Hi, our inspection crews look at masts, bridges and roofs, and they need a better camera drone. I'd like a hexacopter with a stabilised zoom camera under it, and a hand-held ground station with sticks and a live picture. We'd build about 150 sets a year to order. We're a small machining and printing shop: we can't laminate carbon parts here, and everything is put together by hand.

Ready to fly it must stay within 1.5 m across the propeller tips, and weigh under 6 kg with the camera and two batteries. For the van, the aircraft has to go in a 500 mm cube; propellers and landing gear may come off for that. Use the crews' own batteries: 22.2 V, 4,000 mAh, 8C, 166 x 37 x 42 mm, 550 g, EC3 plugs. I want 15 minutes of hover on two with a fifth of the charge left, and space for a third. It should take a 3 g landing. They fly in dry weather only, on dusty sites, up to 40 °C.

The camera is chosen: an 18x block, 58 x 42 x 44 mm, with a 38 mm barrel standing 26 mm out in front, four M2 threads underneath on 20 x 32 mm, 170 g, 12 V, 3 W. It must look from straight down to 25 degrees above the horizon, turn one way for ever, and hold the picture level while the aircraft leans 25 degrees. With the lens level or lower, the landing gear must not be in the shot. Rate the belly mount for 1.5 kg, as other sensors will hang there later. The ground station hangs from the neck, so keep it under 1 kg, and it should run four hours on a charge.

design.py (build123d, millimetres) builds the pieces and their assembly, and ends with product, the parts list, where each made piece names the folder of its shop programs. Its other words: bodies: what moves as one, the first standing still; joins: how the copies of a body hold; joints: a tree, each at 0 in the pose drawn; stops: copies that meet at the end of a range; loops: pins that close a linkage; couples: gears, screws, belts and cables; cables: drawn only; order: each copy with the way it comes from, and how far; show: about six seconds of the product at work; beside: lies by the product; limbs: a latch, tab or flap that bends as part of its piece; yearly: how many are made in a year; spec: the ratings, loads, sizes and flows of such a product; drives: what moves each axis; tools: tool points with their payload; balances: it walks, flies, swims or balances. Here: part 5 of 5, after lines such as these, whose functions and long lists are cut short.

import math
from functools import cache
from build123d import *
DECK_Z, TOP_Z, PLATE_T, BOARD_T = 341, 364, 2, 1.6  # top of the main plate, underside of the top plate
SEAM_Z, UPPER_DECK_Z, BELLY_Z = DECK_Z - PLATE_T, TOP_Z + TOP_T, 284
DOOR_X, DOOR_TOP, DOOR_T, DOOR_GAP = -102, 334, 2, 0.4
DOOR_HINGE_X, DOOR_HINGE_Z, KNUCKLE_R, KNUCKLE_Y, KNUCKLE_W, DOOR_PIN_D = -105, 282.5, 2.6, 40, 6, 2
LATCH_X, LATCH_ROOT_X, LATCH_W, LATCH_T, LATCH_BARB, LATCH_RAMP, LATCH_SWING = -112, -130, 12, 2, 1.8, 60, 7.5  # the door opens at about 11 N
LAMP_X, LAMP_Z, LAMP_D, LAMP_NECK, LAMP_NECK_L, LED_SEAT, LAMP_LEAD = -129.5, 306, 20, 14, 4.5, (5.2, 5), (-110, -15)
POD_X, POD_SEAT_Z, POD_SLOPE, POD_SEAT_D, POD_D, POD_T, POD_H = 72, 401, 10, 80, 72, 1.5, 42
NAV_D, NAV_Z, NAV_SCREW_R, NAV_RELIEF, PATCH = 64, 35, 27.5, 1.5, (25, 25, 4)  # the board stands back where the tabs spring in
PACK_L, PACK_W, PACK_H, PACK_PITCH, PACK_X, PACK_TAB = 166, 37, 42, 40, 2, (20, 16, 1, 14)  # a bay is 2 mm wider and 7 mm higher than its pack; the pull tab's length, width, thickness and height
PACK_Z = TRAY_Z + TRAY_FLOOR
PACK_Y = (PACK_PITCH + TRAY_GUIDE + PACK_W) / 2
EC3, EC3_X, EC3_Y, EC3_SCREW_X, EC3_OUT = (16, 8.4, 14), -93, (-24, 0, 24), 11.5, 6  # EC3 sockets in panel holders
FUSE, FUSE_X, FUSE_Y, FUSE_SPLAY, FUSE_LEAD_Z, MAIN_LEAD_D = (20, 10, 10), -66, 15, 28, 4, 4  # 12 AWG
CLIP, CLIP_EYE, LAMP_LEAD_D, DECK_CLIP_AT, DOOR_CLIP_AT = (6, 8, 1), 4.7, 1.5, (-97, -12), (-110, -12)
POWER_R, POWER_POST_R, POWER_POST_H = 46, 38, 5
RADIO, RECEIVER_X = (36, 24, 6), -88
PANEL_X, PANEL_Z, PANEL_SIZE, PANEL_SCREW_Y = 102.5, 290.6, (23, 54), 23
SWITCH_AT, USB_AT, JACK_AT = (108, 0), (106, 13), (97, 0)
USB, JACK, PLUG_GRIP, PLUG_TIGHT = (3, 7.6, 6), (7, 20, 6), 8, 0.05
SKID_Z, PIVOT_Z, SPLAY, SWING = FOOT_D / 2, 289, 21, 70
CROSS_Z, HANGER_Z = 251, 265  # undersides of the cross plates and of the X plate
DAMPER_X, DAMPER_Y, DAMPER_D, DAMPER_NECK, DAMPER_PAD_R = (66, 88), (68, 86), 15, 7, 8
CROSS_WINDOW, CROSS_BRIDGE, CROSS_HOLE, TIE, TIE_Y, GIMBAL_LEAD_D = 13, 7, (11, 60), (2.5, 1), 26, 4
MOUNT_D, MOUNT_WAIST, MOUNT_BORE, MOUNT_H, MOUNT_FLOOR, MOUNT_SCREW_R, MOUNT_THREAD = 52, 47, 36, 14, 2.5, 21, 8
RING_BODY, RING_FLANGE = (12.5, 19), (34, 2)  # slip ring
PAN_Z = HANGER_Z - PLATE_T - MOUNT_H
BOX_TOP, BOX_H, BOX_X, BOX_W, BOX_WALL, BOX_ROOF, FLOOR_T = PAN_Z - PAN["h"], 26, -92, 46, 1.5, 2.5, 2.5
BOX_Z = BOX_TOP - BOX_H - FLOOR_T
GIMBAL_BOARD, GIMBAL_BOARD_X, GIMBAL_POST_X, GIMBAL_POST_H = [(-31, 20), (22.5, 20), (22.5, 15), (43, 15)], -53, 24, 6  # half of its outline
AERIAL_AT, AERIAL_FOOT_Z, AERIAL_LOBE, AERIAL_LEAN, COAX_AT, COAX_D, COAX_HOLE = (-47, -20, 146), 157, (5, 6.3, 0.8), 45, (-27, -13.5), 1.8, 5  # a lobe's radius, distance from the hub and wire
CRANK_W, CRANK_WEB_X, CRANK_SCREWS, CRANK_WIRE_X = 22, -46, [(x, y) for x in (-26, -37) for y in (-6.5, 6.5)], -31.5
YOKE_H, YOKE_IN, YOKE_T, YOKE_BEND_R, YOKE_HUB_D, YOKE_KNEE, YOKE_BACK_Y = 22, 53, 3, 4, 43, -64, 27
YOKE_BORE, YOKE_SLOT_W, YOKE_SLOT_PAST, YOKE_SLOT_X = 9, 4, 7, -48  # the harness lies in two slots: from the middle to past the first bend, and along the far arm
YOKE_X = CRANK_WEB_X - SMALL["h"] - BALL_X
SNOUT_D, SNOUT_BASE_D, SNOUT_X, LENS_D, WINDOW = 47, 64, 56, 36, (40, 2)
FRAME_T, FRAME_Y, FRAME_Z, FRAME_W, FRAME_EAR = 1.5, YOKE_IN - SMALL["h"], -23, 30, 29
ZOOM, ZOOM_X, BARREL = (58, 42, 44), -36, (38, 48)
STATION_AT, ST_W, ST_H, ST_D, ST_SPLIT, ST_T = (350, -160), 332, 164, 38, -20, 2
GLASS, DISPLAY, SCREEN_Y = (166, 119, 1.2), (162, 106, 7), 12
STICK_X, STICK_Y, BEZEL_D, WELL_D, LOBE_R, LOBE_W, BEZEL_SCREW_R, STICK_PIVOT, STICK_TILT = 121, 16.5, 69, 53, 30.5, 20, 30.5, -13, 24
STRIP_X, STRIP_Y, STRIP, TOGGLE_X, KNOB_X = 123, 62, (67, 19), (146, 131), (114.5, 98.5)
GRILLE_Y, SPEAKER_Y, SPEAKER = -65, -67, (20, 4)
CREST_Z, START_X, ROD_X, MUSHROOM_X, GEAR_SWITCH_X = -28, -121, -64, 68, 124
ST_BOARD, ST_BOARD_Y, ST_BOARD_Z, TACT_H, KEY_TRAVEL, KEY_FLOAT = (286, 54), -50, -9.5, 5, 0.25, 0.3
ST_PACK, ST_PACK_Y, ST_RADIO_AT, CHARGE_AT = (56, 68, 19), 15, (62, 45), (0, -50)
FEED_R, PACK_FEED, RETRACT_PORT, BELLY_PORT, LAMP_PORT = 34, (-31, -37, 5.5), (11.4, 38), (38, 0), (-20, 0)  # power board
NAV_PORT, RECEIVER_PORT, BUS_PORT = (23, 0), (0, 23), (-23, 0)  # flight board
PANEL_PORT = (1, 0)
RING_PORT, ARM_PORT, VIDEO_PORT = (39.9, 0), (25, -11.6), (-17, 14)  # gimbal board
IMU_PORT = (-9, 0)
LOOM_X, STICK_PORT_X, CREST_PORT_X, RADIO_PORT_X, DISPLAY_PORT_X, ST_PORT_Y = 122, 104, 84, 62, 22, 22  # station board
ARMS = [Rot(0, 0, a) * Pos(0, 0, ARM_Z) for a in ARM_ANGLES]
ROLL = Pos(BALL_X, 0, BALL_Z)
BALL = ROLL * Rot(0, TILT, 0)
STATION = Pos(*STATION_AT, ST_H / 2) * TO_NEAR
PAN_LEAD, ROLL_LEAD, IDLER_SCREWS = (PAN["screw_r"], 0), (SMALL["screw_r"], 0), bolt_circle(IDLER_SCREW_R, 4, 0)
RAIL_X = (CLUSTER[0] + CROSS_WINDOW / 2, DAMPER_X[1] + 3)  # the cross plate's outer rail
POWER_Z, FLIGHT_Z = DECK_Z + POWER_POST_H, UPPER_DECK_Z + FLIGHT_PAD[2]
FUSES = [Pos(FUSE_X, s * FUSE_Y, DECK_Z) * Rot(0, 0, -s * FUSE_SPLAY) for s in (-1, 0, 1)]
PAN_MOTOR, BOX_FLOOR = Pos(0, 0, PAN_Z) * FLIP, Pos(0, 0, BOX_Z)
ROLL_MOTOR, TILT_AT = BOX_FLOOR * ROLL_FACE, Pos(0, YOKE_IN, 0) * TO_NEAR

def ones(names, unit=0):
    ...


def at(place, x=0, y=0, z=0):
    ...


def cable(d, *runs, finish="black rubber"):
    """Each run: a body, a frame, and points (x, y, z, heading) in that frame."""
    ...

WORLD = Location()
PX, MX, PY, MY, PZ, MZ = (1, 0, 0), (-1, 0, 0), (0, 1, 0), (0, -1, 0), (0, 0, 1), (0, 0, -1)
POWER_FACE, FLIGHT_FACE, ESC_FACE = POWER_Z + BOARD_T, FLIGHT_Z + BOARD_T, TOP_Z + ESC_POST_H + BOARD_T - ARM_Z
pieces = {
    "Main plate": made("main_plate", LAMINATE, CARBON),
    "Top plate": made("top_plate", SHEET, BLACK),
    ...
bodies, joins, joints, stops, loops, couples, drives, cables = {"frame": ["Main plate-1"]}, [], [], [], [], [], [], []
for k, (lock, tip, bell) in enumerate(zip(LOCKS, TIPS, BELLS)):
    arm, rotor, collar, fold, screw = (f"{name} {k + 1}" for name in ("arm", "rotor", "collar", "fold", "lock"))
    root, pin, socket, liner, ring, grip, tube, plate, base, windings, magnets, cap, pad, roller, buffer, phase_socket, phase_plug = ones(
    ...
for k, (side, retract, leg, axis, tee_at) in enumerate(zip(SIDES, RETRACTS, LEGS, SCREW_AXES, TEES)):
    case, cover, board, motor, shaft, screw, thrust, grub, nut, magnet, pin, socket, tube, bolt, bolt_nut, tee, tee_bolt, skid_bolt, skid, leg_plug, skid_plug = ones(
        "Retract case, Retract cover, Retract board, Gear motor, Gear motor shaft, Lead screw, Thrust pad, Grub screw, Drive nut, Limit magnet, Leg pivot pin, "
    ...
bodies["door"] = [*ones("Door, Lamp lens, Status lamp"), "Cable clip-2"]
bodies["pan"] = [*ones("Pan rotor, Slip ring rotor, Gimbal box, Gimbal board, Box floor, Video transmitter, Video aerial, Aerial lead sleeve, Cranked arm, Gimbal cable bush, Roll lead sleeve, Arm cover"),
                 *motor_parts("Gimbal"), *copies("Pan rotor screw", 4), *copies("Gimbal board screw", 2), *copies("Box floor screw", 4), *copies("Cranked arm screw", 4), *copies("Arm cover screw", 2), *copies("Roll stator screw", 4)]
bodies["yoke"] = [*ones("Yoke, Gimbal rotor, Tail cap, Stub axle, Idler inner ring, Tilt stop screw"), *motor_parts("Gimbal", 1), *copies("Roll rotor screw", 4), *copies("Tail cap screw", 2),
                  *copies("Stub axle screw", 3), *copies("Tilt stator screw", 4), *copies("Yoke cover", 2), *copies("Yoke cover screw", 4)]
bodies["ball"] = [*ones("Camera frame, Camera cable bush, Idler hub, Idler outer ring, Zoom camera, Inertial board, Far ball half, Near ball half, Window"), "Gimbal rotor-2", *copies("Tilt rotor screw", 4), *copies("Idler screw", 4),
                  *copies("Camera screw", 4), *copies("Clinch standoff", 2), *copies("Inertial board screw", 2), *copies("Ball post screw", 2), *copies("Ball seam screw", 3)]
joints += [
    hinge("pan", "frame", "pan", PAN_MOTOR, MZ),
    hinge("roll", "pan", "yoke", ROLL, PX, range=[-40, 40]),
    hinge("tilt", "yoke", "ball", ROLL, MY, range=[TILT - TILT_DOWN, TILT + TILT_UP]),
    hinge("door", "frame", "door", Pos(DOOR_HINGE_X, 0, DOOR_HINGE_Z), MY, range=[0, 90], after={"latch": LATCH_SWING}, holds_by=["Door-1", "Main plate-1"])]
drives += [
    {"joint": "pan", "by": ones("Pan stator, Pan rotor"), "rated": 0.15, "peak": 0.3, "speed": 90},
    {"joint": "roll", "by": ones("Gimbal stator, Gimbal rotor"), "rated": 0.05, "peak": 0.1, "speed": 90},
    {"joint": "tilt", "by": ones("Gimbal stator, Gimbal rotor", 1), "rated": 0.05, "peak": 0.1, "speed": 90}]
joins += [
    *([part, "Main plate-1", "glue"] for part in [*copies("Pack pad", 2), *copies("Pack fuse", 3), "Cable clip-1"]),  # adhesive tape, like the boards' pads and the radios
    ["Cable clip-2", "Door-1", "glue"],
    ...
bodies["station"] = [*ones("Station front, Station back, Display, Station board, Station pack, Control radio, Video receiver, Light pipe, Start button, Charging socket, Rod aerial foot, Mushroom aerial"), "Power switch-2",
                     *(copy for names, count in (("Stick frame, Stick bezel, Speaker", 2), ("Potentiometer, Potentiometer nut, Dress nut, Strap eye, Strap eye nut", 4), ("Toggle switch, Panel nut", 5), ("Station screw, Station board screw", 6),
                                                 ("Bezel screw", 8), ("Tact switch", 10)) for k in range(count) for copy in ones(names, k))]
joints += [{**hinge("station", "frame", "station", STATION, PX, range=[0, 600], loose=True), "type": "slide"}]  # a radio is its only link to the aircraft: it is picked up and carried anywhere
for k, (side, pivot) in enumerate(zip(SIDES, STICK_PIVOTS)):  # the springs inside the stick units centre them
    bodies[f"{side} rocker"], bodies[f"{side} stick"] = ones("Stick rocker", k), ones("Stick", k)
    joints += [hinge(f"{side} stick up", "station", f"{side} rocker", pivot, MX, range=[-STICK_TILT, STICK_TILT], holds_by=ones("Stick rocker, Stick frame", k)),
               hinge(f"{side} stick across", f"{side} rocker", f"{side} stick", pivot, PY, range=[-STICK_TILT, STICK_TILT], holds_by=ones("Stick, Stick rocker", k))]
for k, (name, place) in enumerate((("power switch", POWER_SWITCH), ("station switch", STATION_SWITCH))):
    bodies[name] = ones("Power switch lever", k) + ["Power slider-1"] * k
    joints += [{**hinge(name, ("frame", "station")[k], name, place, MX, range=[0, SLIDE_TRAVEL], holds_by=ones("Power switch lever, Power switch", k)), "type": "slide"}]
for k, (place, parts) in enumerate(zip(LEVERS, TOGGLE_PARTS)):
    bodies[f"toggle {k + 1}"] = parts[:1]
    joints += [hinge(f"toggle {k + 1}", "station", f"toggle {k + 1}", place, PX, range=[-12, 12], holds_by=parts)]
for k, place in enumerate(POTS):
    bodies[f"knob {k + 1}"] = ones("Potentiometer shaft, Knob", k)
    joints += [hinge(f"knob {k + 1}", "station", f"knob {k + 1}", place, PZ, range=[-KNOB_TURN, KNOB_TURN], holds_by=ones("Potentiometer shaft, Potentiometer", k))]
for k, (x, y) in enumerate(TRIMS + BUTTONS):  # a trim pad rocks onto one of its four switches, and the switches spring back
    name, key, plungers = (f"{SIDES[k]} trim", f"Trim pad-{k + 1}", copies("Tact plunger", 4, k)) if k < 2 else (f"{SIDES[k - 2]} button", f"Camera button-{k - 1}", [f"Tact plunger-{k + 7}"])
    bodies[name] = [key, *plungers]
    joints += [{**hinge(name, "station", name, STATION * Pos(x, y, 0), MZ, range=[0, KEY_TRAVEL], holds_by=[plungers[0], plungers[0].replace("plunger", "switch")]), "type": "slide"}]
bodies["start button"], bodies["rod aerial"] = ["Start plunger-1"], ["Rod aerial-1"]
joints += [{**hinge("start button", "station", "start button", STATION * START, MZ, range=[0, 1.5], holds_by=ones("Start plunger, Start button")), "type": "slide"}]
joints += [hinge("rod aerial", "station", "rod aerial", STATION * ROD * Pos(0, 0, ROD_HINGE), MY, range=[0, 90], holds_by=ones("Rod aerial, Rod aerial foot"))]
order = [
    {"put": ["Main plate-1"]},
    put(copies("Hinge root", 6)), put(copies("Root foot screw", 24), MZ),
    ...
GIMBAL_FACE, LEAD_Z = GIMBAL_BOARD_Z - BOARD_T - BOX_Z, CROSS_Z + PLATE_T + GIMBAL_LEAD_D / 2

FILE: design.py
def down_the_arm(y):
    """From the gimbal board to the front of the cranked arm's web."""
    return ("pan", BOX_FLOOR, (GIMBAL_BOARD_X + ARM_PORT[0], y - ARM_PORT[1] - 2, GIMBAL_FACE - 1, MZ), (CRANK_WIRE_X, y, FLOOR_T - 1, MZ), (CRANK_WIRE_X, y, -9, MZ),
            (-42.5, y, -28, (-0.3, 0, -1)), (-40.3, y, -44, MZ))


PACK_END, PLUG_FOOT, (PLUS_X, MINUS_X, FEED_PITCH) = PACK_X - PACK_L / 2, DECK_Z - EC3_OUT - PLUG_GRIP, PACK_FEED
for s in (-1, 1):
    cables += [
        cable(MAIN_LEAD_D, ("frame", WORLD, (PACK_END, s * (PACK_Y - 11), PACK_Z + 5, MX), (EC3_X - 4, s * EC3_Y[2], PACK_Z + 21, PZ), (EC3_X - 4, s * EC3_Y[2], PLUG_FOOT, PZ)), finish="#c0281e rubber"),
        cable(MAIN_LEAD_D, ("frame", WORLD, (PACK_END, s * (PACK_Y + 14), PACK_Z + 6, (-0.75, -s * 0.66, 0)), (EC3_X + 4, s * (EC3_Y[2] + 13), PACK_Z + 8, (0, -s, 0.1)),
                            (EC3_X + 4, s * EC3_Y[2], PACK_Z + 22, PZ), (EC3_X + 4, s * EC3_Y[2], PLUG_FOOT, PZ)))]
for s, fuse, y in zip((-1, 0, 1), FUSES, EC3_Y):
    cables += [
        cable(MAIN_LEAD_D, ("frame", WORLD, (EC3_X + EC3[0] / 2, y, DECK_Z + FUSE_LEAD_Z, (1, -y / 100, 0))), ("frame", fuse, (-FUSE[0] / 2, 0, FUSE_LEAD_Z, PX)), finish="#c0281e rubber"),
        cable(MAIN_LEAD_D, ("frame", fuse, (FUSE[0] / 2, 0, FUSE_LEAD_Z, PX)), ("frame", WORLD, (-POWER_R, s * FEED_PITCH * 1.2, POWER_Z - 2.7, (1, -s * 0.2, 0)), (PLUS_X, s * FEED_PITCH, POWER_Z - 2.2, PX)),
              finish="#c0281e rubber"),  # plus goes under the board, minus over it
        cable(MAIN_LEAD_D, ("frame", WORLD, (EC3_X + 2, y, DECK_Z + EC3[2] - EC3_OUT + 1, (1, -y / 100, 0.5))), ("frame", fuse, (0, 0, FUSE[2] + 2.5, PX)),
              ("frame", WORLD, (MINUS_X, s * FEED_PITCH, POWER_FACE + 2.2, (1, 0, -0.3))))]
cables += [
    cable(3, ("frame", WORLD, (0, 0, POWER_FACE + 1, PZ), (-10, -1, TOP_Z - 6, MX), (-41.5, -4, TOP_Z - 5, MX), (-51, -4.5, TOP_Z + 4, PZ), (-41.5, -3, FLIGHT_FACE + 6.5, PX), (*BUS_PORT, FLIGHT_FACE + 2, (1, 0, -0.5)))),
    cable(2.5, ("frame", WORLD, (*RECEIVER_PORT, FLIGHT_FACE + 1.6, (-1, 0, 0.4)), (-52, 11, FLIGHT_FACE + 10, (-1, -0.3, 0)), (RECEIVER_X + RADIO[1] / 2, 5, UPPER_DECK_Z + 4, (-1, 0, -0.5)))),
    cable(2.5, ("frame", WORLD, (*NAV_PORT, FLIGHT_FACE + 1.6, PX), (POD_X, 0, POD_SEAT_Z - 4, PZ), (POD_X, 0, POD_SEAT_Z + NAV_Z - 1, PZ))),
    cable(4.5, ("frame", WORLD, (*BELLY_PORT, POWER_FACE + 2.4, PX), (PANEL_X - 15, 0, POWER_FACE + 2.4, PX), (PANEL_X + PANEL_PORT[0], 0, SEAM_Z - 5, MZ), (PANEL_X + PANEL_PORT[0], 0, PANEL_Z + BOARD_T + 1, MZ))),
    cable(LAMP_LEAD_D, ("frame", WORLD, (*LAMP_PORT, POWER_FACE + 1, PZ), (-28, -7, POWER_FACE + 9.5, (-1, -0.3, 0)), (-72, -10, POWER_FACE + 9, MX), (*DECK_CLIP_AT, DECK_Z + CLIP_EYE, MX), (*LAMP_LEAD, DECK_Z, MZ), (DOOR_HINGE_X, -22, PACK_Z + 9, MZ)),
          ("door", WORLD, (*DOOR_CLIP_AT, BELLY_Z + DOOR_T + CLIP_EYE, PY), (DOOR_HINGE_X - 7, -2, LAMP_Z - 8, PZ), (LAMP_X + 9.5, 0, LAMP_Z, MX))),

    cable(GIMBAL_LEAD_D, ("frame", WORLD, (*JACK_AT, PANEL_Z - JACK[2] - PLUG_GRIP, MZ), (sum(RAIL_X) / 2, TIE_Y - 3, LEAD_Z, PY), (sum(RAIL_X) / 2, TIE_Y + 1.5, LEAD_Z, PY), (DAMPER_X[0] + 7, TIE_Y + 14, LEAD_Z + 0.3, MX),
                          (48, 20, HANGER_Z - 3, (-0.6, -0.6, 0.5)), (18, 1, HANGER_Z + 15, MX), (0, 0, HANGER_Z - 2, MZ), (0, 0, PAN_Z + MOUNT_FLOOR + RING_FLANGE[1], MZ))),
    cable(1.5, ("frame", WORLD, (3.5, 0, PAN_Z + MOUNT_FLOOR + RING_FLANGE[1], PZ), (8.75, 0, PAN_Z + 11, PX), (*PAN_LEAD, PAN_Z + 5, MZ), (*PAN_LEAD, PAN_Z, MZ))),
    cable(3.5, ("pan", WORLD, (0, 0, PAN_Z + MOUNT_FLOOR - RING_BODY[1] - 5, MZ), (0, 0, BOX_TOP, MZ), (GIMBAL_BOARD_X + RING_PORT[0], -RING_PORT[1], BOX_Z + GIMBAL_FACE - 3, MX))),
    cable(1.5, ("pan", BOX_FLOOR, (GIMBAL_BOARD_X + VIDEO_PORT[0], -VIDEO_PORT[1], GIMBAL_FACE - 1, MZ), (GIMBAL_BOARD_X + VIDEO_PORT[0], 3 - VIDEO_PORT[1], FLOOR_T + RADIO[2], (0, 0.5, -1)))),
    cable(COAX_D, ("pan", BOX_FLOOR, (-48, -9, FLOOR_T + 4.5, PX), (COAX_AT[0] - 6, COAX_AT[1], FLOOR_T + 6, PX), (*COAX_AT, FLOOR_T, MZ), (*COAX_AT, 0, MZ), (COAX_AT[0] + 4, COAX_AT[1], -14, MZ)),
          ("pan", WORLD, (AERIAL_AT[0] + 2.5, AERIAL_AT[1] + 4, AERIAL_FOOT_Z, MX)), finish="#c9c9c4 rubber"),
    cable(1.2, down_the_arm(-1.6), ("pan", ROLL_MOTOR, (ROLL_LEAD[0] + 5, 1, -6, MX), (*ROLL_LEAD, 0, PZ))),
    cable(2.5, down_the_arm(0.8), ("pan", ROLL_MOTOR, (6, -1.6, -5.4, MX), (-1, 0, 1.5, PZ)),
          ("yoke", ROLL, (YOKE_X + 5, -1.5, 0, MX), (YOKE_X - 1.8, 5.5, 0, PY), (YOKE_X - 1.5, YOKE_BACK_Y - 9, 0, PY), (YOKE_X + 6.5, YOKE_BACK_Y + 4, 0, (1, 1, 0)),
           (YOKE_KNEE - 3, YOKE_IN - 5.5, 0, (1, 1, 0)), (YOKE_KNEE + 6, YOKE_IN - 1.6, 0, PX), (YOKE_SLOT_X, YOKE_IN - 1.5, 0, PX), (YOKE_SLOT_X + 14, YOKE_IN + 1.6, 0, PX), (-6, YOKE_IN + 2.4, 0, PX), (1, YOKE_IN - 4.6, 0, MY)),
          ("ball", BALL, (0, FRAME_Y, 0, MY), (0, ZOOM[1] / 2, 0, MY))),
    cable(1.2, ("ball", BALL, (-22, 0, FRAME_Z, MZ), (-16, 0, FRAME_Z - 9, PX), (IMU_PORT[0], 0, FRAME_Z - 9, PX))),
]

ST_PORT, ST_REAR, LOOM_Z = ST_BOARD_Y + ST_PORT_Y, ST_BOARD_Z - BOARD_T - 1, -29


def to_station_board(x, *points, d=1.2, z=LOOM_Z):
    return cable(d, ("station", STATION, *points, (x, ST_PORT + 14, z, MY), (x, ST_PORT, ST_REAR, PZ)))


for s, aerial in ((-1, ROD_X), (1, MUSHROOM_X)):
    radio_x, radio_y, radio_z = s * ST_RADIO_AT[0], ST_RADIO_AT[1], ST_T - ST_D + 4
    crest_x, crest_depth = (START_X, 14) if s < 0 else (GEAR_SWITCH_X, 15.5)
    cables += [
        *(to_station_board(s * (LOOM_X + 4.5 - 3 * k), (s * x, y, -depth, MZ), (s * x, y - 16, LOOM_Z, MY))
          for k, (x, y, depth) in enumerate([*((x, STRIP_Y, 15.5) for x in TOGGLE_X), *((x, STRIP_Y - 4, 12) for x in KNOB_X)])),
        cable(2, ("station", STATION, (s * STICK_PORT_X, STICK_Y - WELL_D / 2, -21, MY), (s * STICK_PORT_X, ST_PORT + 8, -21, MY), (s * STICK_PORT_X, ST_PORT, ST_REAR, PZ))),
        to_station_board(s * CREST_PORT_X, (crest_x, ST_H / 2 - crest_depth, CREST_Z, MY), (s * (CREST_PORT_X + 20), 40, -33, (-s, -1, 0)), z=-32),
        to_station_board(s * RADIO_PORT_X, (radio_x, radio_y - RADIO[1] / 2, radio_z, MY), d=3),
        cable(1.2, ("station", STATION, (aerial, ST_H / 2 - 7, CREST_Z, MY), (radio_x, radio_y + RADIO[1] / 2, radio_z, MY))),
        cable(1, ("station", STATION, (s * STICK_X, SPEAKER_Y, -ST_T - SPEAKER[1], MZ), (s * STICK_X, SPEAKER_Y, ST_BOARD_Z, MZ)))]
cables += [
    cable(1.5, ("station", STATION, (*CHARGE_AT, ST_T - ST_D + 10, PZ), (*CHARGE_AT, ST_REAR, PZ))),
    cable(2.5, ("station", STATION, (-DISPLAY_PORT_X, ST_PACK_Y - ST_PACK[1] / 2, -22, MY), (-DISPLAY_PORT_X, ST_PORT, ST_REAR, PZ))),
    cable(1.2, ("station", STATION, (DISPLAY_PORT_X, ST_PORT + 12, -DISPLAY[2], MZ), (DISPLAY_PORT_X, ST_PORT + 7, -14, MY), (DISPLAY_PORT_X, ST_PORT, ST_REAR - 1, MY)))]


def spin(turns):
    return {f"rotor {k + 1}": (-1) ** k * 360 * turns for k in range(len(ARMS))}


product = {
    "name": "Inspection hexacopter with ball camera and ground station",
    "yearly": 150,
    "pieces": pieces,
    "bodies": bodies,
    "joins": joins,
    "joints": joints,
    "stops": stops,
    "loops": loops,
    "couples": couples,
    "limbs": [{"name": "latch", "of": "Door-1", "box": [[LATCH_ROOT_X, -LATCH_W, DOOR_TOP - 2.5], [LATCH_X + 3, LATCH_W, DECK_Z + 1]], "at": [LATCH_ROOT_X, 0, DOOR_TOP - 1], "axis": PY, "range": [0, LATCH_SWING]}],
    "drives": drives,
    "tools": [{"on": "Window-1", "at": at(BALL, SNOUT_X), "payload_kg": 0},  # the ball carries nothing but its camera
              {"on": "Hanger plate-1", "at": [0, 0, HANGER_Z], "payload_kg": 1.5}],  # the mount's rating, of which this gimbal takes half
    "balances": True,
    "beside": ones("Station front, Station back"),
    "cables": cables,
    "order": order,
    "show": [
        {"move": spin(2), "seconds": 1, "steady": True},
        {"move": {**spin(6), "left leg": SWING, "right leg": SWING}, "seconds": 1.5, "steady": True},
        {"move": {**spin(10), "pan": 180, "tilt": -60, "roll": 20}, "seconds": 1.5, "steady": True},
        {"move": {**spin(14), "pan": 360, "tilt": 25, "roll": -20}, "seconds": 1.5, "steady": True},
        {"move": {**spin(17), "tilt": 0, "roll": 0, "left leg": 0, "right leg": 0}, "seconds": 1.5, "steady": True}],
    "spec": {"grams": 5900, "volts": 22.2,
             "loads": [{"on": "Motor base-1", "newtons": 22, "way": PZ}, {"on": "Hanger plate-1", "newtons": 15, "way": MZ}]},  # a rotor's full thrust; the payload
}
